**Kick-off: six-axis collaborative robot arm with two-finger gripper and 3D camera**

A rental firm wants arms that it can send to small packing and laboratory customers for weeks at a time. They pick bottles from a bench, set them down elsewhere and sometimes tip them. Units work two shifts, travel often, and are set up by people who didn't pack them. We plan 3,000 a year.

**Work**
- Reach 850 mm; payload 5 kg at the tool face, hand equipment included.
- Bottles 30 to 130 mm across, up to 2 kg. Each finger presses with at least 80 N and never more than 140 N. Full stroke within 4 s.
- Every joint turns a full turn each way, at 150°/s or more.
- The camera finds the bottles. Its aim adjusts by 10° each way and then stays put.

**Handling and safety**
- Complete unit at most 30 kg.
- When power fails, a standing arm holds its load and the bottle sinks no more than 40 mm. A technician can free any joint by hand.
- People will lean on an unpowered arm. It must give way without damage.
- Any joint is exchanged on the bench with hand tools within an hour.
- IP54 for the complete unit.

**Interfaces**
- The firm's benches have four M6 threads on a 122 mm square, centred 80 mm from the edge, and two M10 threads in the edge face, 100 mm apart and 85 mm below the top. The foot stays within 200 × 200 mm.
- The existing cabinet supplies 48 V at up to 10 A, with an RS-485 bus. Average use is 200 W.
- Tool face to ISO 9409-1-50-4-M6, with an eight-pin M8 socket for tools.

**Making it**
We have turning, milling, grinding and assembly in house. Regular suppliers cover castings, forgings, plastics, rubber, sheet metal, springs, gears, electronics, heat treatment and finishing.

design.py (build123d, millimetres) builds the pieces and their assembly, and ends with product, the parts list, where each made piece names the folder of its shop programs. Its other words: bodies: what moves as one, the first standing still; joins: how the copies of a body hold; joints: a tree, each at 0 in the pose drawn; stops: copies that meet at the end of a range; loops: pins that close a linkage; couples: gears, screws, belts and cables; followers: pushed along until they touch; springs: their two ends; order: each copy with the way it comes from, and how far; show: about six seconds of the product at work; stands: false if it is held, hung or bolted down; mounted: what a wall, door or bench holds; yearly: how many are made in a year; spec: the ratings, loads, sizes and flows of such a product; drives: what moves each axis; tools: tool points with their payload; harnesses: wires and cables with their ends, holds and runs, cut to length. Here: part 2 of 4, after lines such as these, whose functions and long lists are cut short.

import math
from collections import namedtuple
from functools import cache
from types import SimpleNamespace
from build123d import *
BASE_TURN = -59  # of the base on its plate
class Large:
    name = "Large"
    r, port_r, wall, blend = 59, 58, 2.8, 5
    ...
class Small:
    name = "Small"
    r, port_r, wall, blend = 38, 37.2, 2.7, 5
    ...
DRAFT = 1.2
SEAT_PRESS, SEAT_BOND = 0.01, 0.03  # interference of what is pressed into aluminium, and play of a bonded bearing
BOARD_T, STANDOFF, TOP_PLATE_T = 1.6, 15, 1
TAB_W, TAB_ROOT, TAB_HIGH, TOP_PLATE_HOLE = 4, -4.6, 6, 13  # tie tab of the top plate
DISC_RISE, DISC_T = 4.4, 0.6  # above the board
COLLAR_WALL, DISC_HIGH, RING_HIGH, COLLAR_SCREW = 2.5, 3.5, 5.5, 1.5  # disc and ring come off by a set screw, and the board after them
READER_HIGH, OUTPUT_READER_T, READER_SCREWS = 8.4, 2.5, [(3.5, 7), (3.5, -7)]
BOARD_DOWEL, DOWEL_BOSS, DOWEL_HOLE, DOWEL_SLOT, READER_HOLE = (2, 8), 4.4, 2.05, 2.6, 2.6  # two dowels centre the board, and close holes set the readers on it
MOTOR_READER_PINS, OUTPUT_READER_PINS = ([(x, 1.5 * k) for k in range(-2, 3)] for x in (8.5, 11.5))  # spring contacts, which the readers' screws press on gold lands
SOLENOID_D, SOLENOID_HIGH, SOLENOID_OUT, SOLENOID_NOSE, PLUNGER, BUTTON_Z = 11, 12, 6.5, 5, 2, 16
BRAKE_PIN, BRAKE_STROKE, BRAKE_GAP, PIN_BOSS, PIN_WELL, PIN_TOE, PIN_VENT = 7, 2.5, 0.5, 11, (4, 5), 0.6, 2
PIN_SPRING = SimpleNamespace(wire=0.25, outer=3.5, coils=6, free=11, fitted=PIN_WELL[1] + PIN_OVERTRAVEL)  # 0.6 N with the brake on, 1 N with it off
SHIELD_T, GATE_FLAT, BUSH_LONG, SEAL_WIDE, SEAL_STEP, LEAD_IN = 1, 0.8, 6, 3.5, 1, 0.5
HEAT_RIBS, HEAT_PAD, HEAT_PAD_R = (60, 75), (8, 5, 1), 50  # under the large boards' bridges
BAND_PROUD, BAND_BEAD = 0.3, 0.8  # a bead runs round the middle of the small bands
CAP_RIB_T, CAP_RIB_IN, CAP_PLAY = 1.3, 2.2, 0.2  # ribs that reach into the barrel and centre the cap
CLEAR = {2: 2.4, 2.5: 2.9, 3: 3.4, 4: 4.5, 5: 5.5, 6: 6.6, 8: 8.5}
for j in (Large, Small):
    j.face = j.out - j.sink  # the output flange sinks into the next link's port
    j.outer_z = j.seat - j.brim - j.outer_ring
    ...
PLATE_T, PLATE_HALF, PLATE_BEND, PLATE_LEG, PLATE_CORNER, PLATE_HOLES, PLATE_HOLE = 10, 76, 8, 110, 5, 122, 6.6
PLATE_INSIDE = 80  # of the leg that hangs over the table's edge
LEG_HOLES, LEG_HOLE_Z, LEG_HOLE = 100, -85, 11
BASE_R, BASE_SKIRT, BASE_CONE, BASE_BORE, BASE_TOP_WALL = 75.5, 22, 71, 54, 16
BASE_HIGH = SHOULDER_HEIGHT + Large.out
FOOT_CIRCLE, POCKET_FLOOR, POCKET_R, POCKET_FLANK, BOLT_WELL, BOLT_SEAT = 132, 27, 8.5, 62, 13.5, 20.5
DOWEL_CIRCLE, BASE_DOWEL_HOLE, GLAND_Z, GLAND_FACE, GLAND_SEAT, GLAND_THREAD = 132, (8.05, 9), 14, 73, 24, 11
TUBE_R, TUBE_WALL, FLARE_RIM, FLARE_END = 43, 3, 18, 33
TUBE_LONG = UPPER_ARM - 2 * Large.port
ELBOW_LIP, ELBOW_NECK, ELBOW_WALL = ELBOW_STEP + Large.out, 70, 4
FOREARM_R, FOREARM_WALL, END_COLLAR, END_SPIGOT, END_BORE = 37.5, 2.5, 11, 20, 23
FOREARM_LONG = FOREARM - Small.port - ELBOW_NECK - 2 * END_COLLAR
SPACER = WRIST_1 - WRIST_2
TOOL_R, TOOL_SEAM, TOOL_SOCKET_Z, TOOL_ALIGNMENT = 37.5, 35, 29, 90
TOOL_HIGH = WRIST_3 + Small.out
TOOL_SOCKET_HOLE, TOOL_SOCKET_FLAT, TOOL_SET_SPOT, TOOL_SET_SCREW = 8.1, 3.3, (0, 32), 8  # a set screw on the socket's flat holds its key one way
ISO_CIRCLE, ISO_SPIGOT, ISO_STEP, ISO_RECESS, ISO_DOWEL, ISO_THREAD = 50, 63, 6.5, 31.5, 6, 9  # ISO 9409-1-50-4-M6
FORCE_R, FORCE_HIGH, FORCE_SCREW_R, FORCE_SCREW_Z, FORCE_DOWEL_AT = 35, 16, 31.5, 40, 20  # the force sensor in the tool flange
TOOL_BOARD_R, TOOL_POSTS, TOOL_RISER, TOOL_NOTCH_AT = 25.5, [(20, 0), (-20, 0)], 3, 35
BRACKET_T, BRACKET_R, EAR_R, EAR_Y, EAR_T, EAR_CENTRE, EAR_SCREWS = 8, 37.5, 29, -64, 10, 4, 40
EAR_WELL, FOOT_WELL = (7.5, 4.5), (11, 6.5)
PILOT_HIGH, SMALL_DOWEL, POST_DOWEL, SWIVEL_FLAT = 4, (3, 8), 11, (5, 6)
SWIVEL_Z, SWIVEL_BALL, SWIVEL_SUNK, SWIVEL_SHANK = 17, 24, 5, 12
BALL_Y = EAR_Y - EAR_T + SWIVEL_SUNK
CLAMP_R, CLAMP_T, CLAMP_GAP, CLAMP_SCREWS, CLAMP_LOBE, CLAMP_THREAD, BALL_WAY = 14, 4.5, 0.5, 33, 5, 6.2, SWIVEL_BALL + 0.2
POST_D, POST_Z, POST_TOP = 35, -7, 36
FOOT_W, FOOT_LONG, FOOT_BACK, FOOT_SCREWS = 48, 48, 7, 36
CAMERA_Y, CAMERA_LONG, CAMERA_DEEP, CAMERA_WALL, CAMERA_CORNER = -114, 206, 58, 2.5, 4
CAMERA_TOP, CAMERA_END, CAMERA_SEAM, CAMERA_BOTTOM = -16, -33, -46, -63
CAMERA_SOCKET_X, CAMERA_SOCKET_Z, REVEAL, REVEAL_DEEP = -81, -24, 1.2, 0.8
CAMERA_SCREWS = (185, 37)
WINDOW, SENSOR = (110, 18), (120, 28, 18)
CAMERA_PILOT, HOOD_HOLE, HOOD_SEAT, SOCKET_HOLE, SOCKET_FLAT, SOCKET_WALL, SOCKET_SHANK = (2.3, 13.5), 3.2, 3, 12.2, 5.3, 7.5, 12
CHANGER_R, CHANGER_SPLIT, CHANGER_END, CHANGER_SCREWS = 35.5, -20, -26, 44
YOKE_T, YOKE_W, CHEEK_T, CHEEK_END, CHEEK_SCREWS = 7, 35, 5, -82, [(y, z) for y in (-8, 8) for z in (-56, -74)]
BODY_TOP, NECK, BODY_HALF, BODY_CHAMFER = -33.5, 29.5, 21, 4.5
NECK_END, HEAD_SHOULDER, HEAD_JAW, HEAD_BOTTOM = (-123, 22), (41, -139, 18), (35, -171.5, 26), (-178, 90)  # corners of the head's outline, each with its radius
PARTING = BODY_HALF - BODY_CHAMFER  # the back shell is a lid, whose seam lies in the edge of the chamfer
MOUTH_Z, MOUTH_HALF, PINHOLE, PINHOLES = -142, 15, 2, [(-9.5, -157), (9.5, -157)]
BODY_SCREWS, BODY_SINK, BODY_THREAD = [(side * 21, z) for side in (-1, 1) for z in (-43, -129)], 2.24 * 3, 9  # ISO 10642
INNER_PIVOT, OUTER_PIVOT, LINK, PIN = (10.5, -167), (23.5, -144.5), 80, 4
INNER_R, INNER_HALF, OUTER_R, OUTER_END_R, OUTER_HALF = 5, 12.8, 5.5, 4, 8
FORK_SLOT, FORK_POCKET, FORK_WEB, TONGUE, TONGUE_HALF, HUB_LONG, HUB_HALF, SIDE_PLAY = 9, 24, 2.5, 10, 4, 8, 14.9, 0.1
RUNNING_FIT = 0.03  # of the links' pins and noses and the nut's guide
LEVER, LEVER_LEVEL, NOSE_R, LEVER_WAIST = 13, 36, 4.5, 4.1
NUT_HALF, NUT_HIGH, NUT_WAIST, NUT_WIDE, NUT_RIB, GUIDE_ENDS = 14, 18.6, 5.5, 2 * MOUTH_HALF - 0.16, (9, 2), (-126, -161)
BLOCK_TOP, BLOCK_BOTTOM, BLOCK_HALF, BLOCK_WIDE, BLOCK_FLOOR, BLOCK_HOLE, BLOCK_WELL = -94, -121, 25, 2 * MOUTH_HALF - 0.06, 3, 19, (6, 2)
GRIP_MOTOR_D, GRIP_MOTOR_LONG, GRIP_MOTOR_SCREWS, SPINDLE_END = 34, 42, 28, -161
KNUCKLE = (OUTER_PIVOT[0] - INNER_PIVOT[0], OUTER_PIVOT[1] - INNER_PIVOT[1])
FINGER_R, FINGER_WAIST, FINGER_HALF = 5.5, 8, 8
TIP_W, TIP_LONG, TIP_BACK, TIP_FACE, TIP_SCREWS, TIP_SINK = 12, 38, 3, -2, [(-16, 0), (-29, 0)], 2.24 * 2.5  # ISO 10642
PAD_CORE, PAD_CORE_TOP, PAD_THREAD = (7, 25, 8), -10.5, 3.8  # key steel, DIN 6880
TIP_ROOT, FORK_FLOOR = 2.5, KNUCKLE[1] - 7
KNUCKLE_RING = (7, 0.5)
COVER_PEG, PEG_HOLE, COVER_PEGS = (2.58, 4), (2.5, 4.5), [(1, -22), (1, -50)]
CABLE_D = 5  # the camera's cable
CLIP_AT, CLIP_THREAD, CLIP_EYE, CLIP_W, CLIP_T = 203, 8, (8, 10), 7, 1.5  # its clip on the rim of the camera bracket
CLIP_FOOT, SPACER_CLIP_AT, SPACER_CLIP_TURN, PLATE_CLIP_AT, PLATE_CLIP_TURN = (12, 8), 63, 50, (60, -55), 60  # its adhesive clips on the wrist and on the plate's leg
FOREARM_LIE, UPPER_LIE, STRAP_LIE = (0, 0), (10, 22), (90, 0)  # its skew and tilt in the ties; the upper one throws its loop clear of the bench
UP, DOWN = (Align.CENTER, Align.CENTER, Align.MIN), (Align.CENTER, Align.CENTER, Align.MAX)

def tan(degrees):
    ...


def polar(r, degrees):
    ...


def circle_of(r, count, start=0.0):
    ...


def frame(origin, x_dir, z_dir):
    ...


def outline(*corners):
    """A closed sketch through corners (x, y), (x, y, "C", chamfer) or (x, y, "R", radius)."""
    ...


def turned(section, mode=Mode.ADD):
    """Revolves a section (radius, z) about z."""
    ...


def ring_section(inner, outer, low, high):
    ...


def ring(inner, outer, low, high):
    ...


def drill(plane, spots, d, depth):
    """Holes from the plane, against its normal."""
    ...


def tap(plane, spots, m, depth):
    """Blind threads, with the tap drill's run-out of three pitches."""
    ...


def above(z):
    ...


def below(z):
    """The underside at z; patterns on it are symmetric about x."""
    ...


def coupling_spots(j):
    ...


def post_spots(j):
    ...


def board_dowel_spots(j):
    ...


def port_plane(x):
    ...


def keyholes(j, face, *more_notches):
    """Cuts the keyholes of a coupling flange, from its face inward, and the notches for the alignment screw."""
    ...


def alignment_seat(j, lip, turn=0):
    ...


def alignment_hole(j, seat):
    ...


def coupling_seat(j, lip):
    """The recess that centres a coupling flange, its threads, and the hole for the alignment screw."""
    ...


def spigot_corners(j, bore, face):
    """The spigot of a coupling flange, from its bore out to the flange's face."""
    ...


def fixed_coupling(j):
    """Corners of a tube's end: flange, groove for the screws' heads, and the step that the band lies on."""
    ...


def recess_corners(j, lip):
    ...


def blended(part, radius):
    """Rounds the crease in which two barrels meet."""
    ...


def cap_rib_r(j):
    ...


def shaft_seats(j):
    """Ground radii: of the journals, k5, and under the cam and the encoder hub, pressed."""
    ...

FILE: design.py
def make_solenoid():
    """Its threaded nose passes through the board. It only pushes the brake pin down, and takes none of the braking."""
    bore, tip = PLUNGER / 2 + 0.05, -BOARD_T - 2.2
    with BuildPart() as solenoid:
        turned(outline((bore, tip), (SOLENOID_NOSE / 2, tip, "C", 0.2), (SOLENOID_NOSE / 2, 0), (SOLENOID_D / 2, 0), (SOLENOID_D / 2, SOLENOID_HIGH), (bore, SOLENOID_HIGH)))
    return solenoid.part


def panel_nut(thread, across, high):
    with BuildPart() as nut:
        with BuildSketch():
            RegularPolygon(across / 2, 6, major_radius=False)
            Circle(thread / 2, mode=Mode.SUBTRACT)
        extrude(amount=-high)
    return nut.part


def make_solenoid_nut():
    return panel_nut(SOLENOID_NOSE, 7, 2)


def make_plunger(j):
    """The solenoid's push rod, drawn under power, on its seat. The star's arms pass it; a finger on its button frees the brake without power."""
    tip = j.pin_top - j.board_top
    with BuildPart() as plunger:
        turned(outline((0, tip), (PLUNGER / 2, tip, "C", 0.2), (PLUNGER / 2, SOLENOID_HIGH), (2, SOLENOID_HIGH), (2, BUTTON_Z), (3.5, BUTTON_Z), (3.5, BUTTON_Z + 2, "C", 0.4), (0, BUTTON_Z + 2)))
    return plunger.part


def brake_pin_section(j, stock=0.0):
    r, (well, deep) = BRAKE_PIN / 2 - 0.02 + stock, PIN_WELL
    return outline((well / 2, 0), (r, 0, "C", PIN_TOE + stock), (r, j.pin_long, "C", 0.15 + stock), (0, j.pin_long), (0, deep), (well / 2, deep))


def make_brake_pin(j):
    """Runs in the housing's rear wall. Without power the spring inside it lifts it between the star's arms."""
    with BuildPart() as pin:
        turned(brake_pin_section(j))
    return pin.part


def make_large_brake_pin():
    return make_brake_pin(Large)


def make_small_brake_pin():
    return make_brake_pin(Small)


def make_pin_spring():
    return ring(PIN_SPRING.outer / 2 - PIN_SPRING.wire, PIN_SPRING.outer / 2, 0, PIN_SPRING.fitted)


def make_heat_pad():
    with BuildPart() as pad:
        Box(*HEAT_PAD, align=DOWN)
    return pad.part


def collar_seats(j):
    """Radius of the seat and top of the collar: of the disc on the motor's shaft, and of the ring on the axle."""
    return (shaft_seats(j)[2], j.disc_z + DISC_HIGH), (j.axle / 2 - 0.02, j.magnet_z + RING_HIGH)


def collar_screw(j, k):
    seat, top = collar_seats(j)[k]
    return Plane((*polar(seat + COLLAR_WALL, j.key_at), top - COLLAR_SCREW), (0, 0, 1), (*polar(1, j.key_at), 0))


def collared(j, k, r, low, thick):
    seat, top = collar_seats(j)[k]
    with BuildPart() as wheel:
        turned(outline((seat + 0.01, low), (r, low), (r, low + thick), (seat + COLLAR_WALL, low + thick), (seat + COLLAR_WALL, top), (seat + 0.01, top)))
        drill(collar_screw(j, k), [(0, 0)], 2, COLLAR_WALL + 1)
    return wheel.part


def make_encoder_disc(j):
    return collared(j, 0, j.disc_r, j.disc_z, DISC_T)


def make_magnet_ring(j):
    return collared(j, 1, j.disc_r - 5.5, j.magnet_z, OUTPUT_READER_T)


def make_motor_reader():
    """Optical fork; its origin lies on the board under the disc's rim."""
    with BuildPart() as reader:
        extrude(outline((-4.5, -6), (0, -10), (7, -10, "C", 1), (7, 10, "C", 1), (0, 10), (-4.5, 6)), READER_HIGH, dir=(0, 0, 1))
        with Locations(*MOTOR_READER_PINS):
            Box(2, 0.5, 0.3, align=(Align.MAX, Align.CENTER, Align.MIN))
        with Locations((-3, 0, DISC_RISE + DISC_T / 2)):
            Box(7.6, 22, 1.8, mode=Mode.SUBTRACT)
        drill(above(READER_HIGH), READER_SCREWS, READER_HOLE, READER_HIGH)
    return reader.part


def make_output_reader():
    with BuildPart() as reader:
        extrude(outline((-5, -4), (0, -10), (7, -10), (12.5, -4.5), (12.5, 4.5), (7, 10), (0, 10), (-5, 4)), OUTPUT_READER_T, dir=(0, 0, 1))
        with Locations(*OUTPUT_READER_PINS):
            Box(0.5, 0.5, READER_HIGH, align=DOWN)
            with Locations((0, 0, -READER_HIGH)):  # contact feet
                Box(2.4, 0.7, 0.3, align=UP)
        drill(above(OUTPUT_READER_T), READER_SCREWS, READER_HOLE, OUTPUT_READER_T)
    return reader.part


def reader_place(j):
    return Rot(0, 0, j.reader_at) * Pos(j.disc_r, 0, j.board_top)


def reader_spots(j):
    return [tuple((reader_place(j) * Pos(*spot)).position)[:2] for spot in READER_SCREWS]


def solenoid_spot(j):
    return polar(j.disc_r + SOLENOID_OUT, j.solenoid_at)


def make_drive_board(j):
    with BuildPart() as board:
        with BuildSketch():
            Circle(j.board_r)
            Circle(j.hub / 2 + 1.5, mode=Mode.SUBTRACT)
            with Locations((j.notch[0] + 15, 0)):  # the wires rise here from the side port
                RectangleRounded(30, 2 * j.notch[1], 2, mode=Mode.SUBTRACT)
            if j is Small:  # two of the cap's ribs pass here
                with Locations(*[Rot(0, 0, side * j.cap_ribs[-1]) * Pos(cap_rib_r(j), 0) for side in (1, -1)]):
                    RectangleRounded(2 * j.cap_rib + 1.4, CAP_RIB_T + 1.6, 1, mode=Mode.SUBTRACT)
            far, near = board_dowel_spots(j)
            with Locations(near):
                Circle(DOWEL_HOLE / 2, mode=Mode.SUBTRACT)
            with Locations(far):
                SlotOverall(DOWEL_SLOT, DOWEL_HOLE, 90, mode=Mode.SUBTRACT)
        extrude(amount=BOARD_T)
        drill(above(BOARD_T), post_spots(j), 3.2, BOARD_T)
        drill(above(BOARD_T), reader_spots(j), 4.2, BOARD_T)
        drill(above(BOARD_T), [solenoid_spot(j)], SOLENOID_NOSE + 0.1, BOARD_T)
    return board.part


def make_large_drive_board():
    return make_drive_board(Large)


def make_small_drive_board():
    return make_drive_board(Small)


def top_plate_flat(j, tongue_end):
    """The plate's outline, with the tie tab lying flat as far as tongue_end."""
    with BuildSketch(mode=Mode.PRIVATE) as plate:
        if j is Large:
            add(outline((40.5, 39.5, "R", 4), (-36.5, 39.5, "R", 4), (-36.5, 18, "R", 2), (-22, 11, "R", 2), (-22, -11, "R", 2), (-36.5, -18, "R", 2), (-36.5, -39.5, "R", 4),
                        (40.5, -39.5, "R", 4), (40.5, -30.5, "R", 3), (27, -29, "R", 5), (27, 29, "R", 5), (40.5, 30.5, "R", 3)))
        else:
            Circle(16.5)
            for x, y in post_spots(j):
                SlotCenterPoint((x / 2, y / 2), (x, y), 7.4)
            fillet([v for v in plate.vertices() if abs(math.hypot(v.X, v.Y) - 16.5) < 0.01 and abs(v.Y) > 0.01], 5)
        with Locations(*post_spots(j)):
            Circle(1.6, mode=Mode.SUBTRACT)
        if j is Large:  # the solenoid's button stands out here
            with Locations(solenoid_spot(j)):
                Circle(5, mode=Mode.SUBTRACT)
        Circle(TOP_PLATE_HOLE / 2, mode=Mode.SUBTRACT)
        with Locations((tongue_end, 0)):
            Rectangle(TOP_PLATE_HOLE / 2 + tongue_end + 1, TAB_W, align=(Align.MAX, Align.CENTER))
    return plate.sketch


def make_top_plate(j):
    t = TOP_PLATE_T
    with BuildPart() as plate:
        extrude(top_plate_flat(j, TAB_ROOT - 0.5), t, dir=(0, 0, 1))
        tab = outline((TAB_ROOT - 0.5, 0), (TAB_ROOT + 2 * t, 0, "R", 2 * t), (TAB_ROOT + 2 * t, 2 * t + TAB_HIGH), (TAB_ROOT + t, 2 * t + TAB_HIGH), (TAB_ROOT + t, t, "R", t), (TAB_ROOT - 0.5, t))
        extrude(Plane.XZ * tab, TAB_W / 2, both=True)
    return plate.part


def make_large_top_plate():
    return make_top_plate(Large)


def make_small_top_plate():
    return make_top_plate(Small)


WARNING_LABEL = 8.5, 15.5, 0.2  # radii and thickness


def make_warning_label():
    """Half a ring on the top plate, on the side of the brake's button: a second person holds the arm before the button is pressed."""
    inner, outer, thick = WARNING_LABEL
    with BuildPart() as label:
        with BuildSketch():
            Circle(outer)
            Circle(inner, mode=Mode.SUBTRACT)
            Rectangle(outer + 1, 2 * outer + 2, align=(Align.MIN, Align.CENTER), mode=Mode.INTERSECT)
        extrude(amount=thick)
    return label.part


# ---- Angle plate and base
def foot_spots(turn=0):
    return circle_of(FOOT_CIRCLE / 2, 4, 45 + turn)


def dowel_spots(turn=0):
    return circle_of(DOWEL_CIRCLE / 2, 2, 90 + turn)


def plate_spots():
    return circle_of(PLATE_HOLES / math.sqrt(2), 4, 45)


def make_angle_plate():
    inside = -PLATE_INSIDE
    with BuildPart() as plate:
        section = outline((PLATE_HALF, 0), (PLATE_HALF, PLATE_T), (inside - PLATE_T, PLATE_T, "R", PLATE_BEND + PLATE_T), (inside - PLATE_T, -PLATE_LEG), (inside, -PLATE_LEG), (inside, 0, "R", PLATE_BEND))
        extrude(Plane.XZ * section, PLATE_HALF, both=True)
        fillet(plate.edges().filter_by(Axis.Z).group_by(Axis.X)[-1] + plate.edges().filter_by(Axis.X).group_by(Axis.Z)[0], PLATE_CORNER)
        drill(above(PLATE_T), plate_spots(), PLATE_HOLE, PLATE_T)
        drill(above(PLATE_T), foot_spots(BASE_TURN) + dowel_spots(BASE_TURN), 8, PLATE_T)
        drill(Plane.YZ.offset(inside), [(y, LEG_HOLE_Z) for y in (-LEG_HOLES / 2, LEG_HOLES / 2)], LEG_HOLE, PLATE_T)
    return plate.part


def base_section():
    j, ledge = Large, BASE_HIGH - BASE_TOP_WALL
    return outline((BASE_BORE, 0, "C", 0.5), (BASE_R, 0, "C", 0.5), (BASE_R, BASE_SKIRT, "R", 20), (j.port_r, BASE_CONE, "R", 40), (j.port_r, BASE_HIGH),
                   *recess_corners(j, BASE_HIGH), (j.port_bore, BASE_HIGH - j.sink), (j.port_bore, ledge), (BASE_BORE, ledge, "R", 2))


def pocket_outline():
    """A bolt pocket of the base on +x: a round root with flaring flanks."""
    apex, reach = FOOT_CIRCLE / 2 - POCKET_R / math.sin(math.radians(POCKET_FLANK)) + 0.9, 32
    return outline((apex, 0, "R", POCKET_R), (apex + reach, -reach * tan(POCKET_FLANK)), (apex + reach, reach * tan(POCKET_FLANK)))


GLAND_PLANE = Plane((-GLAND_FACE, 0, GLAND_Z), (0, 0, 1), (-1, 0, 0))


EARTH_PLANE, EARTH_THREAD = Plane((-48, 0, BASE_HIGH - BASE_TOP_WALL), (1, 0, 0), (0, 0, -1)), 9


def make_base():
    with BuildPart() as base:
        turned(base_section())
        for a in range(45, 360, 90):
            extrude(Pos(0, 0, POCKET_FLOOR) * Rot(0, 0, a) * pocket_outline(), BASE_HIGH, dir=(0, 0, 1), mode=Mode.SUBTRACT)
        drill(above(POCKET_FLOOR), foot_spots(), BOLT_WELL, POCKET_FLOOR - BOLT_SEAT)
        drill(above(POCKET_FLOOR), foot_spots(), CLEAR[8], POCKET_FLOOR)
        drill(below(0), dowel_spots(), *BASE_DOWEL_HOLE)
        tap(above(BASE_HIGH - Large.sink), coupling_spots(Large), Large.m, Large.tap)
        alignment_hole(Large, alignment_seat(Large, above(BASE_HIGH)))
        tap(EARTH_PLANE, [(0, 0)], 4, EARTH_THREAD)
        drill(GLAND_PLANE.offset(5), [(0, 0)], GLAND_SEAT, 5)
        drill(GLAND_PLANE, [(0, 0)], 16, GLAND_THREAD)
        drill(GLAND_PLANE, [(0, 0)], 14.5, 25)
    return base.part


def make_gland():  # M16
    with BuildPart() as gland:
        turned(outline((4.5, -8), (8, -8), (8, 0), (7.6, 0), (7.6, 5.5), (10.6, 5.5), (10.6, 19), (7.6, 25), (4.5, 25)))
        with BuildSketch():
            RegularPolygon(9.5, 6, major_radius=False)
            Circle(4.5, mode=Mode.SUBTRACT)
        extrude(amount=3.5)
    return gland.part


# ---- Tubes, elbow, spacer and tool flange
def upper_tube_section():
    j = Large
    end = [*spigot_corners(j, TUBE_R - TUBE_WALL, -j.sink), *fixed_coupling(j), (j.port_r, j.band), (j.port_r, FLARE_RIM, "R", 4), (TUBE_R, FLARE_END, "R", 14)]
    return outline(*end, *[(c[0], TUBE_LONG - c[1], *c[2:]) for c in reversed(end)])


def make_upper_tube():
    with BuildPart() as tube:
        turned(upper_tube_section())
        keyholes(Large, above(-Large.sink))
        keyholes(Large, below(TUBE_LONG + Large.sink))
    return tube.part


def elbow_body(inset, lip, neck):
    """A cup on the elbow's output, and a cone toward the forearm."""
    r, neck_r = Large.port_r - inset, Small.port_r - inset
    with BuildPart(mode=Mode.PRIVATE) as body:
        with Locations((0, 0, lip)):
            Cylinder(r, lip, align=DOWN, rotation=(0, 0, 180))
        Sphere(r, -90, 0, align=DOWN, rotation=(0, 0, 180))
        with Locations(port_plane(0)):
            Cone(neck_r + 4, neck_r + 4 * (1 - neck / ELBOW_NECK), neck, align=UP)
        if not inset:
            blended(body, 8)
    return body.part


def elbow_room(past=1.0):
    """What the sand core forms; it leaves a ring for the threads in each port, and runs on past the lips."""
    with BuildPart(mode=Mode.PRIVATE) as room:
        add(elbow_body(ELBOW_WALL, ELBOW_LIP - Large.tap - 5.5, ELBOW_NECK - Small.tap - 4))
        fillet([e for e in room.faces().filter_by(GeomType.PLANE).edges()], 2)
        Cylinder(Large.port_bore, ELBOW_LIP + past, align=UP)
        with Locations(port_plane(0)):
            Cylinder(Small.port_bore, ELBOW_NECK + past, align=UP)
    return room.part


def make_elbow_piece():
    with BuildPart() as elbow:
        add(elbow_body(0, ELBOW_LIP, ELBOW_NECK))
        add(elbow_room(), mode=Mode.SUBTRACT)
        coupling_seat(Large, above(ELBOW_LIP))
        coupling_seat(Small, port_plane(ELBOW_NECK))
    return elbow.part


def forearm_tube_section():
    bore = FOREARM_R - FOREARM_WALL
    end = [(bore - 0.5, END_SPIGOT + 3), (bore, END_SPIGOT + 1), (bore, 0, "C", 0.5), (FOREARM_R, 0, "C", 0.3)]
    return outline(*end, *[(c[0], FOREARM_LONG - c[1], *c[2:]) for c in reversed(end)])


def make_forearm_tube():
    with BuildPart() as tube:
        turned(forearm_tube_section())
    return tube.part


def forearm_end_section():
    j, spigot, top = Small, FOREARM_R - FOREARM_WALL - 0.05, END_COLLAR + END_SPIGOT  # bonded into the tube with epoxy
    return outline(*spigot_corners(j, END_BORE, -j.sink), *fixed_coupling(j), (FOREARM_R, j.band), (FOREARM_R, END_COLLAR, "C", 0.3), (spigot, END_COLLAR),
                   (spigot, top, "C", 0.8), (spigot - 3, top), (spigot - 3, END_COLLAR, "R", 1), (END_BORE, END_COLLAR))


def make_forearm_end():
    with BuildPart() as end:
        turned(forearm_end_section())
        keyholes(Small, above(-Small.sink))
    return end.part


def spacer_section():
    j = Small
    return outline(*spigot_corners(j, END_BORE, -j.sink), *fixed_coupling(j), (j.port_r, j.band), (j.port_r, SPACER), *recess_corners(j, SPACER),
                   (Small.port_bore, SPACER - j.sink), (Small.port_bore, END_COLLAR, "R", 1), (END_BORE, END_COLLAR))


def make_wrist_spacer():
    with BuildPart() as spacer:
        turned(spacer_section())
        keyholes(Small, above(-Small.sink))
        tap(above(SPACER - Small.sink), coupling_spots(Small), Small.m, Small.tap)
        alignment_hole(Small, alignment_seat(Small, above(SPACER)))
    return spacer.part


def iso_spots():
    return circle_of(ISO_CIRCLE / 2, 4, 45)


def tool_flange_section():
    seat = FORCE_R + 0.02
    return outline((seat, ISO_STEP, "C", LEAD_IN), (TOOL_R, ISO_STEP, "C", 1), (TOOL_R, TOOL_SEAM), (TOOL_R - 0.3, TOOL_SEAM), (TOOL_R - 0.3, TOOL_SEAM + 0.5), (TOOL_R, TOOL_SEAM + 0.5),
                   (TOOL_R, TOOL_HIGH), *recess_corners(Small, TOOL_HIGH), (Small.port_bore, TOOL_HIGH - Small.sink), (Small.port_bore, FORCE_HIGH), (seat, FORCE_HIGH))


TOOL_SOCKET_PLANE = Plane((0, TOOL_R - 1, TOOL_SOCKET_Z), (-1, 0, 0), (0, 1, 0))
FORCE_SPOTS, FORCE_DOWEL, TOOL_NOTCH = circle_of(FORCE_SCREW_R, 6), polar(FORCE_SCREW_R, FORCE_DOWEL_AT), polar(TOOL_BOARD_R - 2, TOOL_NOTCH_AT)


def dowel_hole(plane, spot, play=0.0):
    """For one half of a small dowel, which is pressed into the piece without play."""
    d, length = SMALL_DOWEL
    drill(plane, [spot], d + play, length / 2 + bool(play))


def make_tool_flange():
    with BuildPart() as flange:
        turned(tool_flange_section())
        tap(above(TOOL_HIGH - Small.sink), coupling_spots(Small), Small.m, Small.tap)
        alignment_hole(Small, alignment_seat(Small, above(TOOL_HIGH), TOOL_ALIGNMENT))
        drill(above(TOOL_HIGH), FORCE_SPOTS, CLEAR[3], TOOL_HIGH - FORCE_HIGH)
        drill(above(TOOL_HIGH), FORCE_SPOTS, 6, TOOL_HIGH - FORCE_SCREW_Z)
        dowel_hole(below(FORCE_HIGH), (FORCE_DOWEL[0], -FORCE_DOWEL[1]))
        drill(TOOL_SOCKET_PLANE.offset(2), [(0, 0)], 11, 2)
        drill(TOOL_SOCKET_PLANE, [(0, 0)], TOOL_SOCKET_HOLE, 12)
        drill(above(TOOL_SOCKET_Z), [TOOL_SET_SPOT], 3, TOOL_SOCKET_Z - FORCE_HIGH)
    return flange.part


def make_force_sensor():
    """Its rim is screwed into the tool flange; its measuring side is the tool face, ISO 9409-1-50-4-M6."""
    with BuildPart() as sensor:
        turned(outline((0, ISO_STEP), (ISO_RECESS / 2, ISO_STEP), (ISO_RECESS / 2, 0, "C", 0.5), (ISO_SPIGOT / 2, 0, "C", 0.5), (ISO_SPIGOT / 2, ISO_STEP), (FORCE_R, ISO_STEP),
                       (FORCE_R, FORCE_HIGH, "C", 0.5), (0, FORCE_HIGH)))
        turned(ring_section(2.5, 5, ISO_STEP - 0.5, ISO_STEP))  # rim of its sealing plug
        with Locations(*[(*spot, FORCE_HIGH) for spot in TOOL_POSTS]):
            Cylinder(3, TOOL_RISER, align=UP)
        drill(above(FORCE_HIGH + TOOL_RISER), TOOL_POSTS, 3, 5)
        drill(above(FORCE_HIGH), FORCE_SPOTS, 3, 7.5)
        dowel_hole(above(FORCE_HIGH), FORCE_DOWEL, 0.1)
        tap(below(0), iso_spots(), 6, ISO_THREAD)
        drill(below(0), [(0, -ISO_CIRCLE / 2)], ISO_DOWEL, ISO_STEP)
    return sensor.part


def make_tool_board():
    with BuildPart() as board:
        Cylinder(TOOL_BOARD_R, BOARD_T, align=UP)
        drill(above(BOARD_T), TOOL_POSTS, 3.2, BOARD_T)
        drill(above(BOARD_T), [polar(TOOL_BOARD_R, TOOL_NOTCH_AT)], 9, BOARD_T)  # the force sensor's leads rise here
    return board.part


def make_tool_socket():  # M8, eight pins, IEC 61076-2-104
    with BuildPart() as body:
        turned(outline((0, -7), (4, -7, "C", 0.4), (4, 0), (5.2, 0), (5.2, 2), (4, 2), (4, 8), (0, 8)))
        drill(above(8), [(0, 0), *circle_of(2, 7)], 0.8, 4)
        with Locations((0, -TOOL_SOCKET_FLAT, -1)):
            Box(8, 2, 6, align=(Align.CENTER, Align.MAX, Align.MAX), mode=Mode.SUBTRACT)
    return body.part


def make_tool_plug():  # angled, moulded on the changer's cable
    with BuildPart() as plug:
        turned(outline((4, 2.5), (5.2, 2.5), (5.2, 20, "R", 2), (0, 20), (0, 8), (4, 8)))
        with Locations(frame((0, 0, 15), (0, 0, 1), (1, 0, 0))):
            Cone(4.6, 3.4, 20, align=UP)
    return plug.part


# ---- Camera and bracket
def bracket_outline():
    with BuildSketch(mode=Mode.PRIVATE) as sketch:
        Circle(BRACKET_R)
        Rectangle(2 * EAR_R, -EAR_Y, align=(Align.CENTER, Align.MAX))
        fillet([v for v in sketch.vertices() if EAR_Y + 1 < v.Y < -1], 12)
    return sketch.sketch


def side_plane(y):
    """The plane at y as seen from the camera's side: its x is x, its y is z."""
    return Plane.XZ.offset(-y)


EAR_SPOTS = [(x, -BRACKET_T / 2) for x in (-EAR_SCREWS / 2, EAR_SCREWS / 2)]
CLIP_PLANE = Plane((*polar(BRACKET_R, CLIP_AT), -BRACKET_T / 2), (*polar(1, CLIP_AT + 90), 0), (*polar(1, CLIP_AT), 0))


def make_camera_bracket():
    with BuildPart() as bracket:
        extrude(bracket_outline(), BRACKET_T, dir=(0, 0, -1))
        turned(outline((0, 0), (ISO_RECESS / 2 - 0.02, 0), (ISO_RECESS / 2 - 0.02, PILOT_HIGH, "C", LEAD_IN), (0, PILOT_HIGH)))  # spigot and recess of ISO 9409-1-50-4-M6
        drill(below(-BRACKET_T), [(0, 0)], ISO_RECESS, PILOT_HIGH + 1)
        drill(above(0), iso_spots(), CLEAR[6], BRACKET_T)
        drill(above(0), [(0, ISO_CIRCLE / 2)], ISO_DOWEL + 0.1, BRACKET_T)
        tap(side_plane(EAR_Y), EAR_SPOTS, 4, 10)
        tap(CLIP_PLANE, [(0, 0)], 3, CLIP_THREAD)
    return bracket.part


def ear_outline():
    with BuildSketch(mode=Mode.PRIVATE) as sketch:
        with BuildLine():
            Polyline((-EAR_R, EAR_CENTRE), (-EAR_R, -BRACKET_T - 1), (EAR_R, -BRACKET_T - 1), (EAR_R, EAR_CENTRE))
            CenterArc((0, EAR_CENTRE), EAR_R, 0, 180)
        make_face()
    return sketch.sketch


CLAMP_SPOTS = [(x, SWIVEL_Z) for x in (-CLAMP_SCREWS / 2, CLAMP_SCREWS / 2)]
BALL_IN_EAR = (0, SWIVEL_Z, EAR_T - SWIVEL_SUNK)


def ball_seat():
    with Locations(BALL_IN_EAR):
        Sphere(SWIVEL_BALL / 2, mode=Mode.SUBTRACT)


def make_camera_ear():
    """The front half of the ball's socket; the ball goes in from behind."""
    with BuildPart() as ear:
        extrude(ear_outline(), EAR_T, dir=(0, 0, 1))
        drill(above(EAR_T), EAR_SPOTS, CLEAR[4], EAR_T)
        drill(above(EAR_T), EAR_SPOTS, *EAR_WELL)
        ball_seat()
        drill(above(BALL_IN_EAR[2] + LEAD_IN), [BALL_IN_EAR[:2]], BALL_WAY, BALL_IN_EAR[2] + LEAD_IN)
        tap(below(0), [(x, -y) for x, y in CLAMP_SPOTS], 4, CLAMP_THREAD)
    return ear.part


def ball_clamp_outline():
    with BuildSketch(mode=Mode.PRIVATE) as sketch:
        with Locations(BALL_IN_EAR[:2]):
            Circle(CLAMP_R)
            SlotCenterToCenter(CLAMP_SCREWS, 2 * CLAMP_LOBE)
        fillet([v for v in sketch.vertices() if abs(v.X) < CLAMP_R], 4.2)
    return sketch.sketch


def make_ball_clamp():
    """The back half of the socket."""
    with BuildPart() as clamp:
        extrude(above(-CLAMP_GAP) * ball_clamp_outline(), -CLAMP_T)
        ball_seat()
        drill(above(-CLAMP_GAP), CLAMP_SPOTS, CLEAR[4], CLAMP_T)
    return clamp.part


SWIVEL_SPAN = BALL_Y - CAMERA_Y  # from the ball's centre to the post's axis
SWIVEL_PAST, SWIVEL_BACK = 8, 11


def swivel_section():
    r, neck, end = SWIVEL_BALL / 2, SWIVEL_SHANK / 2 - 0.02, SWIVEL_SPAN + SWIVEL_PAST
    flat, root = (math.sqrt(r ** 2 - SWIVEL_BACK ** 2), -SWIVEL_BACK), (neck, math.sqrt(r ** 2 - neck ** 2))
    with BuildSketch(mode=Mode.PRIVATE) as sketch:
        with BuildLine():
            Polyline(root, (neck, end - 0.8), (neck - 0.8, end), (0, end), (0, -SWIVEL_BACK), flat)
            ThreePointArc(flat, (r, 0), root)
        make_face()
    return sketch.sketch


def make_camera_swivel():
    high, wide = SWIVEL_FLAT
    with BuildPart() as swivel:
        turned(swivel_section())
        with Locations((0, high, SWIVEL_SPAN)):  # the dog of the post's screw bears in this notch
            Box(SWIVEL_SHANK, SWIVEL_SHANK, wide, align=(Align.CENTER, Align.MIN, Align.CENTER), mode=Mode.SUBTRACT)
    return swivel.part


def post_section():
    return outline((0, POST_Z), (POST_D / 2, POST_Z, "C", 0.5), (POST_D / 2, POST_TOP, "C", 1), (0, POST_TOP))


POST_PIN_HOLE = (2.5, 6, POST_TOP - 9)  # for a pin spanner: diameter, depth, z
POST_CROSS, POST_CROSS_DEEP, POST_THREAD = Plane((0, POST_D / 2, SWIVEL_Z), z_dir=(0, 1, 0)), POST_D / 2 + SWIVEL_PAST + 1, POST_TOP - SWIVEL_Z - 3


def make_camera_post():
    with BuildPart() as post:
        turned(post_section())
        drill(POST_CROSS, [(0, 0)], SWIVEL_SHANK, POST_CROSS_DEEP)
        drill(above(POST_TOP), [(0, 0)], 8, POST_THREAD)
        drill(side_plane(-POST_D / 2), [(0, POST_PIN_HOLE[2])], *POST_PIN_HOLE[:2])
        tap(below(POST_Z), [(0, 0)], 6, 11)
        dowel_hole(below(POST_Z), (POST_DOWEL, 0), 0.05)
    return post.part


FOOT_SPOTS = [(x, 12) for x in (-FOOT_SCREWS / 2, FOOT_SCREWS / 2)]


def foot_outline():
    with BuildSketch(mode=Mode.PRIVATE) as sketch:
        with Locations((0, FOOT_BACK)):
            RectangleRounded(FOOT_W, FOOT_LONG + 2, 2)
    return sketch.sketch

def make_camera_foot():
    thick = POST_Z - CAMERA_TOP
    with BuildPart() as foot:
        extrude(above(CAMERA_TOP) * foot_outline(), thick)
        drill(below(CAMERA_TOP), [(0, 0)], CLEAR[6], thick)
        drill(below(CAMERA_TOP), [(0, 0)], *FOOT_WELL)
        drill(above(POST_Z), FOOT_SPOTS, 4, thick)
        dowel_hole(above(POST_Z), (POST_DOWEL, 0))
    return foot.part


def camera_spots():
    return [(x * CAMERA_SCREWS[0] / 2, y * CAMERA_SCREWS[1] / 2) for x in (-1, 1) for y in (-1, 1)]


def camera_prism(inset, to_z):
    """The camera's plan, drawn in from the seam by the draft."""
    with BuildSketch(above(CAMERA_SEAM), mode=Mode.PRIVATE) as plan:
        RectangleRounded(CAMERA_LONG - 2 * inset, CAMERA_DEEP - 2 * inset, CAMERA_CORNER - inset / 2)
    extrude(plan.sketch, abs(to_z - CAMERA_SEAM), dir=(0, 0, math.copysign(1, to_z - CAMERA_SEAM)), taper=DRAFT)


@cache
def camera_hood_body(inset):
    half = CAMERA_LONG / 2 + 1
    with BuildPart(mode=Mode.PRIVATE) as hood:
        camera_prism(inset, CAMERA_TOP + 1)
        with BuildSketch(Plane.XZ):
            with BuildLine():
                ThreePointArc((-half, CAMERA_END - inset), (0, CAMERA_TOP - 0.3 - inset), (half, CAMERA_END - inset))
                Polyline((half, CAMERA_END - inset), (half, CAMERA_SEAM), (-half, CAMERA_SEAM), (-half, CAMERA_END - inset))
            make_face()
        extrude(amount=CAMERA_DEEP, both=True, mode=Mode.INTERSECT)
        fillet(hood.faces().sort_by(Axis.Z)[-1].edges(), CAMERA_WALL / 2 if inset else 1.5)
        with BuildSketch(above(CAMERA_TOP - inset)):  # flat for the foot
            RectangleRounded(FOOT_W + 2 - inset, 46 - inset, 3)
        extrude(amount=3, dir=(0, 0, -1), taper=-5)
        with Locations((CAMERA_SOCKET_X, 0, CAMERA_SOCKET_Z)):  # flat for the socket, and the seat of its nut
            if inset:
                Cone(8.8, 9.2, SOCKET_WALL, align=DOWN, mode=Mode.SUBTRACT)
            else:
                Cone(10.5, 10, 8, align=DOWN)
        with Locations(*[(x, y, CAMERA_SEAM + (0 if inset else HOOD_SEAT)) for x, y in camera_spots()]):  # wells for the screws
            Cone(3 + 0.45 * inset, 3.4 + 0.45 * inset, 20, align=UP, mode=Mode.SUBTRACT)
    return hood.part


def camera_pilots():
    d, depth = CAMERA_PILOT
    with BuildPart(mode=Mode.PRIVATE) as pilots:
        with Locations(*[(x, y, CAMERA_SEAM) for x, y in camera_spots()]):
            Cone(d / 2 - depth * tan(0.6), d / 2, depth, align=DOWN)
    return pilots.solids()


def camera_socket_hole():  # its flat keeps the socket from turning
    with BuildPart(mode=Mode.PRIVATE) as hole:
        with BuildSketch(above(CAMERA_SOCKET_Z - SOCKET_WALL)):
            with Locations((CAMERA_SOCKET_X, 0)):
                Circle(SOCKET_HOLE / 2)
            with Locations((CAMERA_SOCKET_X + SOCKET_FLAT + 0.1, 0)):
                Rectangle(2, SOCKET_HOLE, align=(Align.MIN, Align.CENTER), mode=Mode.SUBTRACT)
        extrude(amount=SOCKET_WALL, taper=-0.6)
    return hole.part


def make_camera_hood():
    with BuildPart() as hood:
        add(camera_hood_body(0))
        add(camera_hood_body(CAMERA_WALL), mode=Mode.SUBTRACT)
        drill(above(CAMERA_SEAM + HOOD_SEAT), camera_spots(), HOOD_HOLE, HOOD_SEAT)
        drill(above(CAMERA_TOP), FOOT_SPOTS, CLEAR[4], CAMERA_WALL)
        add(camera_socket_hole(), mode=Mode.SUBTRACT)
    return hood.part


@cache
def camera_tray_body(inset):
    with BuildPart(mode=Mode.PRIVATE) as tray:
        camera_prism(inset, CAMERA_BOTTOM + inset)
        fillet(tray.faces().sort_by(Axis.Z)[0].edges(), 1.5 if not inset else 1)
        if not inset:  # the groove along the seam
            split(bisect_by=above(CAMERA_SEAM - REVEAL), keep=Keep.BOTTOM)
            with BuildSketch(above(CAMERA_SEAM - REVEAL)):
                RectangleRounded(CAMERA_LONG - 2 * REVEAL_DEEP, CAMERA_DEEP - 2 * REVEAL_DEEP, CAMERA_CORNER - REVEAL_DEEP)
            extrude(amount=REVEAL, taper=DRAFT)
        if inset:  # screw bosses, and pegs that locate the sensor
            with Locations(*[(x, y, CAMERA_SEAM) for x, y in camera_spots()]):
                Cone(3.3, 3, 16, align=DOWN, mode=Mode.SUBTRACT)
            x, y = SENSOR[0] / 2 + 1.05, SENSOR[1] / 2 + 1.05
            with Locations(*[(u * a, v * b, CAMERA_BOTTOM + inset) for u, v in ((x, y - 4), (x - 6, y)) for a in (-1, 1) for b in (-1, 1)]):
                Cone(1, 0.85, 3, align=UP, mode=Mode.SUBTRACT)
    return tray.part


def camera_window():
    with BuildPart(mode=Mode.PRIVATE) as window:
        with BuildSketch(above(CAMERA_BOTTOM)):
            RectangleRounded(*WINDOW, 4)
        extrude(amount=CAMERA_WALL, taper=-3)
    return window.part


def make_camera_tray():
    with BuildPart() as tray:
        add(camera_tray_body(0))
        add(camera_tray_body(CAMERA_WALL), mode=Mode.SUBTRACT)
        add(camera_pilots(), mode=Mode.SUBTRACT)
        add(camera_window(), mode=Mode.SUBTRACT)
    return tray.part


def make_depth_sensor():  # projector and two cameras behind one glass
    with BuildPart() as sensor:
        with Locations((0, 0, CAMERA_BOTTOM + CAMERA_WALL)):
            Box(*SENSOR, align=UP)
        drill(below(CAMERA_BOTTOM + CAMERA_WALL), [(-40, 0), (12, 0), (36, 0)], 12, 1)
    return sensor.part


def make_camera_socket():  # M12 A, eight pins, IEC 61076-2-101
    with BuildPart() as body:
        turned(outline((0, -SOCKET_SHANK), (6, -SOCKET_SHANK), (6, 0), (9.6, 0), (9.6, 11, "C", 0.6), (6, 11), (6, 3), (0, 3)))
        with BuildSketch():  # spanner flats
            RegularPolygon(17 / 2, 6, major_radius=False)
        extrude(amount=SOCKET_SHANK, both=True, mode=Mode.INTERSECT)
        with Locations((SOCKET_FLAT, 0, 0)):
            Box(2, 12, SOCKET_SHANK, align=(Align.MIN, Align.CENTER, Align.MAX), mode=Mode.SUBTRACT)
    return body.part


def make_socket_nut():  # M12 x 1
    return panel_nut(12, 15, 3)


PLUG_HIGH, BOOT_D, BOOT_BEND, BOOT_ANGLE, BOOT_TURN = 53, 8, 7, 125, 70


def make_camera_plug():
    with BuildPart() as plug:
        turned(outline((0, 3), (6, 3), (6, 11.5), (9.3, 11.5, "C", 0.6), (9.3, 25, "C", 0.6), (8, 25), (8, 26), (9.8, 26, "C", 0.6), (9.8, 46, "C", 1), (7.5, 46), (7.5, PLUG_HIGH, "C", 1), (0, PLUG_HIGH)))
        with Locations(above(13)), PolarLocations(9.5, 18):  # grip of the ring
            Cylinder(0.6, 10.5, align=UP, mode=Mode.SUBTRACT)
    return plug.part


def make_camera_plug_boot():
    with BuildPart() as boot:
        with BuildSketch():
            Circle(BOOT_D / 2)
        revolve(axis=Axis((BOOT_BEND, 0, 0), (0, 1, 0)), revolution_arc=BOOT_ANGLE)
    return boot.part


def make_cable_clip():
    (x, z), r = CLIP_EYE, CABLE_D / 2 + CLIP_T
    with BuildPart() as clip:
        with BuildSketch(Plane.XZ):
            add(outline((-CLIP_W / 2, 0), (x - r + CLIP_T, 0), (x - r + CLIP_T, z), (x - r, z), (x - r, CLIP_T), (-CLIP_W / 2, CLIP_T)))
            with Locations(CLIP_EYE):
                Circle(r)
                Circle(CABLE_D / 2, mode=Mode.SUBTRACT)
        extrude(amount=CLIP_W / 2, both=True)
        drill(above(CLIP_T), [(0, 0)], CLEAR[3], CLIP_T)
    return clip.part


TIE_T, TIE_W, TIE_EYE, STRAP_W = 1.3, 4.8, 5, 12
STRAP_R = Large.port_r + BAND_PROUD


def make_adhesive_clip():
    with BuildPart() as clip:
        with BuildSketch():
            Rectangle(CLIP_T, CLIP_FOOT[0], align=(Align.MIN, Align.CENTER))
            with Locations((TIE_EYE, 0)):
                Circle(CABLE_D / 2 + CLIP_T)
                Circle(CABLE_D / 2, mode=Mode.SUBTRACT)
        extrude(amount=CLIP_FOOT[1] / 2, both=True)
    return clip.part


def tie_eye(r, skew, tilt):
    return Pos(r + TIE_EYE, 0) * Rot(-skew, -tilt, 0)


def make_cable_strap():
    """Its eye is looped round the camera's cable; the rest goes round the base's band and closes on itself."""
    with BuildPart() as strap:
        add(ring(STRAP_R, STRAP_R + TIE_T, -STRAP_W / 2, STRAP_W / 2))
        add(tie_eye(STRAP_R, *STRAP_LIE) * ring(CABLE_D / 2, CABLE_D / 2 + CLIP_T, -STRAP_W / 2, STRAP_W / 2))
    return strap.part


def make_cable_tie(r, lie, *heads):
    """Two ties in a row round a tube of radius r, with the angle and the tail of each head, and a third round the camera's cable on +x. Drawn as one piece"""
    with BuildPart() as tie:
        add(ring(r, r + TIE_T, -TIE_W / 2, TIE_W / 2))
        add(tie_eye(r, *lie) * ring(CABLE_D / 2, CABLE_D / 2 + CLIP_T, -TIE_W / 2, TIE_W / 2))
        for angle, tail in heads:
            with Locations(Rot(0, 0, angle) * port_plane(r + 0.5).location):
                Box(7.9, 8, 5.6, align=UP)
                Box(TIE_W, TIE_T, 5.6 + tail, align=UP)
    return tie.part


# ---- Gripper
CHANGER_OUTLET = (-38, -4, (CHANGER_SPLIT - BRACKET_T) / 2)


def make_changer_robot_side():
    with BuildPart() as changer:
        turned(outline((0, PILOT_HIGH - BRACKET_T), (ISO_RECESS / 2 - 0.02, PILOT_HIGH - BRACKET_T, "C", 0.5), (ISO_RECESS / 2 - 0.02, -BRACKET_T), (CHANGER_R, -BRACKET_T, "C", 0.5),
                       (CHANGER_R, CHANGER_SPLIT, "C", 0.5), (0, CHANGER_SPLIT)))
        drill(below(CHANGER_SPLIT), iso_spots(), CLEAR[6], 12)
        drill(below(CHANGER_SPLIT), iso_spots(), 11, 7)
        drill(above(-BRACKET_T), [(0, ISO_CIRCLE / 2)], ISO_DOWEL + 0.1, 5)
        with Locations((0, -CHANGER_R, CHANGER_OUTLET[2])):  # release button
            Box(16, 5, 7)
    return changer.part


def make_changer_outlet():
    with BuildPart() as outlet:
        with Locations(CHANGER_OUTLET):
            Box(12, 16, 11, align=(Align.CENTER, Align.MAX, Align.CENTER))
        fillet(outlet.edges().filter_by(Axis.Y), 2)
        Cylinder(CHANGER_R, 60, mode=Mode.SUBTRACT)
    return outlet.part


YOKE_SPOTS, YOKE_SINK = [(-CHANGER_SCREWS / 2, 0), (CHANGER_SCREWS / 2, 0)], 2.24 * 5  # ISO 10642
WIRE_HOLE, WIRE_Y = 12, 6  # from the changer's contacts to the gripper's board


def make_changer_tool_side():
    with BuildPart() as changer:
        turned(outline((0, CHANGER_SPLIT), (CHANGER_R, CHANGER_SPLIT, "C", 0.5), (CHANGER_R, CHANGER_END, "C", 0.5), (0, CHANGER_END)))
        drill(below(CHANGER_END), iso_spots(), 11, 6)
        drill(below(CHANGER_END), YOKE_SPOTS, 5, 6)
        drill(below(CHANGER_END), [(0, -WIRE_Y)], WIRE_HOLE, 3)
    return changer.part


def yoke_corners():
    half = [(NECK + CHEEK_T, CHANGER_END), (NECK + CHEEK_T, CHEEK_END), (NECK + 0.05, CHEEK_END), (NECK + 0.05, CHANGER_END - YOKE_T)]
    return half + [(-x, z) for x, z in reversed(half)]


def make_gripper_yoke():
    with BuildPart() as yoke:
        extrude(Plane.XZ * outline(*yoke_corners()), YOKE_W / 2, both=True)
        with Locations(below(CHANGER_END - YOKE_T)), Locations(*YOKE_SPOTS):
            CounterSinkHole(CLEAR[5] / 2, YOKE_SINK / 2, YOKE_T, 90)
        drill(above(CHANGER_END), [(0, WIRE_Y)], WIRE_HOLE, YOKE_T)
        drill(Plane.YZ.offset(NECK + CHEEK_T), CHEEK_SCREWS, CLEAR[4], 2 * (NECK + CHEEK_T))
    return yoke.part


def mirrored(side):
    """Corners of the right side, and back up the left."""
    return [*side, *[(-c[0], *c[1:]) for c in reversed(side) if c[0]]]


def body_outline():
    corners = [(NECK, BODY_TOP, 6), (NECK, *NECK_END), HEAD_SHOULDER, HEAD_JAW, (0, *HEAD_BOTTOM)]
    return outline(*mirrored([(x, z, "R", r) for x, z, r in corners]))


ROOM_HALF, ROOM_CORNER, NUT_ROOM, ROOF, MOUTH_LIP, MOTOR_ROOM = 17.5, 4.2, 17, (29, -137), 37.5, GRIP_MOTOR_D / 2 + 0.5
PIVOT_BOSS, PIVOT_PIN, PIVOT_FLOOR, CHEEK_THREAD = 5.5, 36, 18.2, 8.5
PIVOT_SLIP, PIVOT_LEAD_IN = 4.1, 0.3  # the pins are pressed into the front shell, and the back shell slips over them
LID_PLAY = 0.2  # of the lid's spigot in the rooms
INNER_SPOTS, OUTER_SPOTS = ([(x, z), (-x, z)] for x, z in (INNER_PIVOT, OUTER_PIVOT))


def room_outline():
    """The rooms for motor, block and nut, and the mouth in which the links swing"""
    round_, wide = ("R", ROOM_CORNER), HEAD_SHOULDER[0] + 12
    return outline(*mirrored([(ROOM_HALF, BODY_TOP - 3, *round_), (ROOM_HALF, BLOCK_TOP + 0.05), (BLOCK_HALF + 0.05, BLOCK_TOP + 0.05, *round_), (BLOCK_HALF + 0.05, BLOCK_BOTTOM, *round_),
                              (NUT_ROOM, BLOCK_BOTTOM), (NUT_ROOM, ROOF[1], *round_), (*ROOF, "R", 6), (MOUTH_LIP, MOUTH_Z, *round_), (wide, MOUTH_Z), (wide, HEAD_BOTTOM[0] - 12)]))


def motor_room_outline():
    return outline(*mirrored([(ROOM_HALF, BODY_TOP - 3, "R", ROOM_CORNER), (ROOM_HALF, BLOCK_TOP - 1, "R", ROOM_CORNER)]))


def shell_features(pivot_hole):
    """What both shells have: the motor's bed, the inner links' bosses, which stop the nut, the pins' holes, and two pinholes for a grease needle."""
    extrude(above(MOUTH_HALF) * motor_room_outline(), MOTOR_ROOM - MOUTH_HALF, dir=(0, 0, 1), mode=Mode.SUBTRACT)
    with Locations(above(MOUTH_HALF)), Locations(*INNER_SPOTS):
        Cylinder(PIVOT_BOSS, MOUTH_HALF - INNER_HALF - SIDE_PLAY, align=DOWN)
    for spots, face in pivot_faces():
        with Locations(above(face)), Locations(*spots):
            Cone(pivot_hole / 2 + PIVOT_LEAD_IN, pivot_hole / 2, PIVOT_LEAD_IN, align=UP, mode=Mode.SUBTRACT)
        drill(above(PIVOT_FLOOR), spots, pivot_hole, PIVOT_FLOOR - face)
    drill(above(BODY_HALF), PINHOLES, PINHOLE, BODY_HALF - MOUTH_HALF)


def pivot_faces():
    return (INNER_SPOTS, INNER_HALF + SIDE_PLAY), (OUTER_SPOTS, MOUTH_HALF)


def cheek_planes():
    return [Plane((side * NECK, z, y), z_dir=(side, 0, 0)) for side in (1, -1) for y, z in CHEEK_SCREWS]


def guide_outline():
    """The groove in which the nut's rib runs"""
    with BuildSketch(mode=Mode.PRIVATE) as sketch:
        SlotCenterPoint((0, sum(GUIDE_ENDS) / 2), (0, GUIDE_ENDS[0]), NUT_RIB[0] + RUNNING_FIT)
    return sketch.sketch


def make_gripper_front_shell():
    """The face and both sides of the body: x across, y along the gripper, z from its middle out to the face."""
    with BuildPart() as shell:
        extrude(above(-PARTING) * body_outline(), PARTING + BODY_HALF, dir=(0, 0, 1))
        chamfer(shell.faces().sort_by(Axis.Z)[-1].edges(), BODY_CHAMFER)
        extrude(above(-PARTING) * room_outline(), PARTING + MOUTH_HALF, dir=(0, 0, 1), mode=Mode.SUBTRACT)
        shell_features(PIN)
        extrude(guide_outline(), MOUTH_HALF + NUT_RIB[1] + 0.2, dir=(0, 0, 1), mode=Mode.SUBTRACT)
        with Locations((0, BODY_TOP, -PARTING)):
            Box(WIRE_HOLE, 8, PARTING + WIRE_Y + WIRE_HOLE / 2, align=UP, mode=Mode.SUBTRACT)
        for plane in cheek_planes():
            tap(plane, [(0, 0)], 4, CHEEK_THREAD)
        tap(below(-PARTING), [(x, -y) for x, y in BODY_SCREWS], 3, BODY_THREAD)
    return shell.part


def lid_spigot_outline():
    """It holds the block down, and is the back wall of the mouth"""
    half, lip, wide, roof = NUT_ROOM - LID_PLAY, MOUTH_LIP - LID_PLAY, HEAD_SHOULDER[0] + 12, ROOF[1] - LID_PLAY
    with BuildSketch(mode=Mode.PRIVATE) as sketch:
        add(outline(*mirrored([(half, BLOCK_TOP - 2, "R", 2), (half, roof, "R", ROOM_CORNER), (ROOF[0] - LID_PLAY, roof, "R", 6), (lip, MOUTH_Z - LID_PLAY, "R", ROOM_CORNER),
                               (wide, MOUTH_Z - LID_PLAY), (wide, HEAD_BOTTOM[0] - 12)])))
        add(body_outline(), mode=Mode.INTERSECT)
    return sketch.sketch


def make_gripper_back_shell():
    with BuildPart() as shell:
        extrude(above(MOUTH_HALF) * body_outline(), BODY_HALF - MOUTH_HALF, dir=(0, 0, 1))
        chamfer(shell.faces().sort_by(Axis.Z)[-1].edges(), BODY_CHAMFER - LEAD_IN)
        split(bisect_by=above(PARTING), keep=Keep.TOP)
        extrude(above(MOUTH_HALF) * lid_spigot_outline(), PARTING - MOUTH_HALF, dir=(0, 0, 1))
        shell_features(PIVOT_SLIP)
        with Locations(above(BODY_HALF)), Locations(*BODY_SCREWS):
            CounterSinkHole(CLEAR[3] / 2, BODY_SINK / 2, BODY_CHAMFER, 90)
    return shell.part


def inner_link_outline():
    with BuildSketch(mode=Mode.PRIVATE) as sketch:
        SlotCenterPoint((0, -LINK / 2), (0, 0), 2 * INNER_R)
    return sketch.sketch


def fork_outline(depth):
    """The room for the finger in the inner link's end, seen from the outer link"""
    half, end = FINGER_HALF + SIDE_PLAY, -LINK - 2 * INNER_R
    return Plane.YZ.offset(INNER_R) * outline((end, -half), (depth - LINK, -half, "R", ROOM_CORNER), (depth - LINK, half, "R", ROOM_CORNER), (end, half))


def make_inner_link():
    """It lies flat about its upper pivot; its forked end carries the finger."""
    with BuildPart() as link:
        extrude(inner_link_outline(), INNER_HALF, both=True)
        extrude(fork_outline(FORK_POCKET), 2 * INNER_R - FORK_WEB, dir=(-1, 0, 0), mode=Mode.SUBTRACT)
        extrude(fork_outline(FORK_SLOT), 2 * INNER_R, dir=(-1, 0, 0), mode=Mode.SUBTRACT)
        drill(above(INNER_HALF), [(0, 0), (0, -LINK)], PIN + RUNNING_FIT, 2 * INNER_HALF)
        drill(above(INNER_HALF), COVER_PEGS, *PEG_HOLE)
        drill(below(-INNER_HALF), [(x, -y) for x, y in COVER_PEGS], *PEG_HOLE)
        drill(above(INNER_HALF), [(0, -LINK)], *KNUCKLE_RING)
        drill(below(-INNER_HALF), [(0, LINK)], *KNUCKLE_RING)
    return link.part


OUTER_TAPER = math.degrees(math.asin((OUTER_R - OUTER_END_R) / LINK))


def outer_link_outline():
    nose = polar(LEVER, 180 - LEVER_LEVEL)
    (x, y), (u, v) = polar(OUTER_R, -OUTER_TAPER), polar(OUTER_END_R, -OUTER_TAPER)
    with BuildSketch(mode=Mode.PRIVATE) as sketch:
        with BuildLine():
            ThreePointArc((x, y), (0, OUTER_R), (-x, y))
            Line((-x, y), (-u, v - LINK))
            ThreePointArc((-u, v - LINK), (0, -LINK - OUTER_END_R), (u, v - LINK))
            Line((u, v - LINK), (x, y))
        make_face()
        with Locations(nose):
            Circle(NOSE_R)
        reach = [r + LEVER_WAIST for r in (OUTER_R, NOSE_R)]  # the waist's arcs touch the eye and the nose
        along = (LEVER ** 2 + reach[0] ** 2 - reach[1] ** 2) / (2 * LEVER)
        centres = [(along, side * math.sqrt(reach[0] ** 2 - along ** 2)) for side in (1, -1)]
        with BuildSketch(mode=Mode.PRIVATE) as waist:
            add(outline((0, 0), centres[1], (LEVER, 0), centres[0]))
            with Locations(*centres):
                Circle(LEVER_WAIST - 0.02, mode=Mode.SUBTRACT)
        add(waist.sketch, rotation=180 - LEVER_LEVEL)
    return sketch.sketch


OUTER_STEPS = [(-HUB_LONG, OUTER_HALF), (TONGUE - LINK, TONGUE_HALF)]  # where the outer link narrows, and to what


def make_outer_link():
    """A hub as wide as the mouth, with the lever that the nut drives; a slim arm; a tongue for the finger's fork."""
    with BuildPart() as link:
        extrude(outer_link_outline(), HUB_HALF, both=True)
        with Locations(*[(0, y, side * (half + HUB_HALF / 2)) for y, half in OUTER_STEPS for side in (1, -1)]):
            Box(4 * OUTER_R, LINK, HUB_HALF, align=(Align.CENTER, Align.MAX, Align.CENTER), mode=Mode.SUBTRACT)
        drill(above(HUB_HALF), [(0, 0), (0, -LINK)], PIN + RUNNING_FIT, 2 * HUB_HALF)
    return link.part


def finger_outline():
    with BuildSketch(mode=Mode.PRIVATE) as sketch:
        with Locations((0, 0), KNUCKLE):
            Circle(FINGER_R)
        SlotCenterPoint((KNUCKLE[0] / 2, KNUCKLE[1] / 2), KNUCKLE, FINGER_WAIST)
        add(outline((TIP_FACE, 0), (TIP_FACE, -TIP_LONG), (TIP_BACK, -TIP_LONG), (TIP_BACK, 0)))
        fillet([v for v in sketch.vertices() if min(abs(v.Y - y) for y in (-TIP_LONG, 0, KNUCKLE[1])) > 0.01], 3.2)
    return sketch.sketch


def tip_outline(play=0.0):
    """The finger's blade, seen from its back."""
    with BuildSketch(Plane.YZ.offset(TIP_FACE), mode=Mode.PRIVATE) as sketch:
        SlotOverall(2 * (TIP_LONG + play), TIP_W + 2 * play)
    return sketch.sketch


def beside_tip():
    with BuildSketch(Plane.YZ.offset(FINGER_R), mode=Mode.PRIVATE) as scrap:
        with Locations((-FINGER_R - LEAD_IN, 0)):
            Rectangle(TIP_LONG + 4, 4 * FINGER_HALF, align=(Align.MAX, Align.CENTER))
        SlotOverall(2 * TIP_LONG, TIP_W, mode=Mode.SUBTRACT)
        fillet(scrap.vertices().group_by(Axis.X)[-1], TIP_ROOT)
    return scrap.sketch


def make_finger():
    with BuildPart() as finger:
        extrude(finger_outline(), FINGER_HALF, both=True)
        extrude(beside_tip(), -2 * FINGER_R, mode=Mode.SUBTRACT)
        with Locations((0, FORK_FLOOR, 0)):
            Box(60, 40, 2 * (TONGUE_HALF + SIDE_PLAY), align=(Align.CENTER, Align.MIN, Align.CENTER), mode=Mode.SUBTRACT)
        drill(above(FINGER_HALF), [(0, 0), KNUCKLE], PIN - SEAT_PRESS, 2 * FINGER_HALF)
        with Locations(Plane.YZ.offset(TIP_BACK)), Locations(*TIP_SCREWS):
            CounterSinkHole(CLEAR[2.5] / 2, TIP_SINK / 2, TIP_BACK - TIP_FACE, 90)
    return finger.part


def pad_core_block(mode=Mode.ADD):
    with Locations((TIP_FACE, PAD_CORE_TOP, 0)):
        Box(*PAD_CORE, align=(Align.MAX, Align.MAX, Align.CENTER), mode=mode)


def make_pad_core():
    with BuildPart() as core:
        pad_core_block()
        tap(Plane.YZ.offset(TIP_FACE), TIP_SCREWS, 2.5, PAD_THREAD)
    return core.part
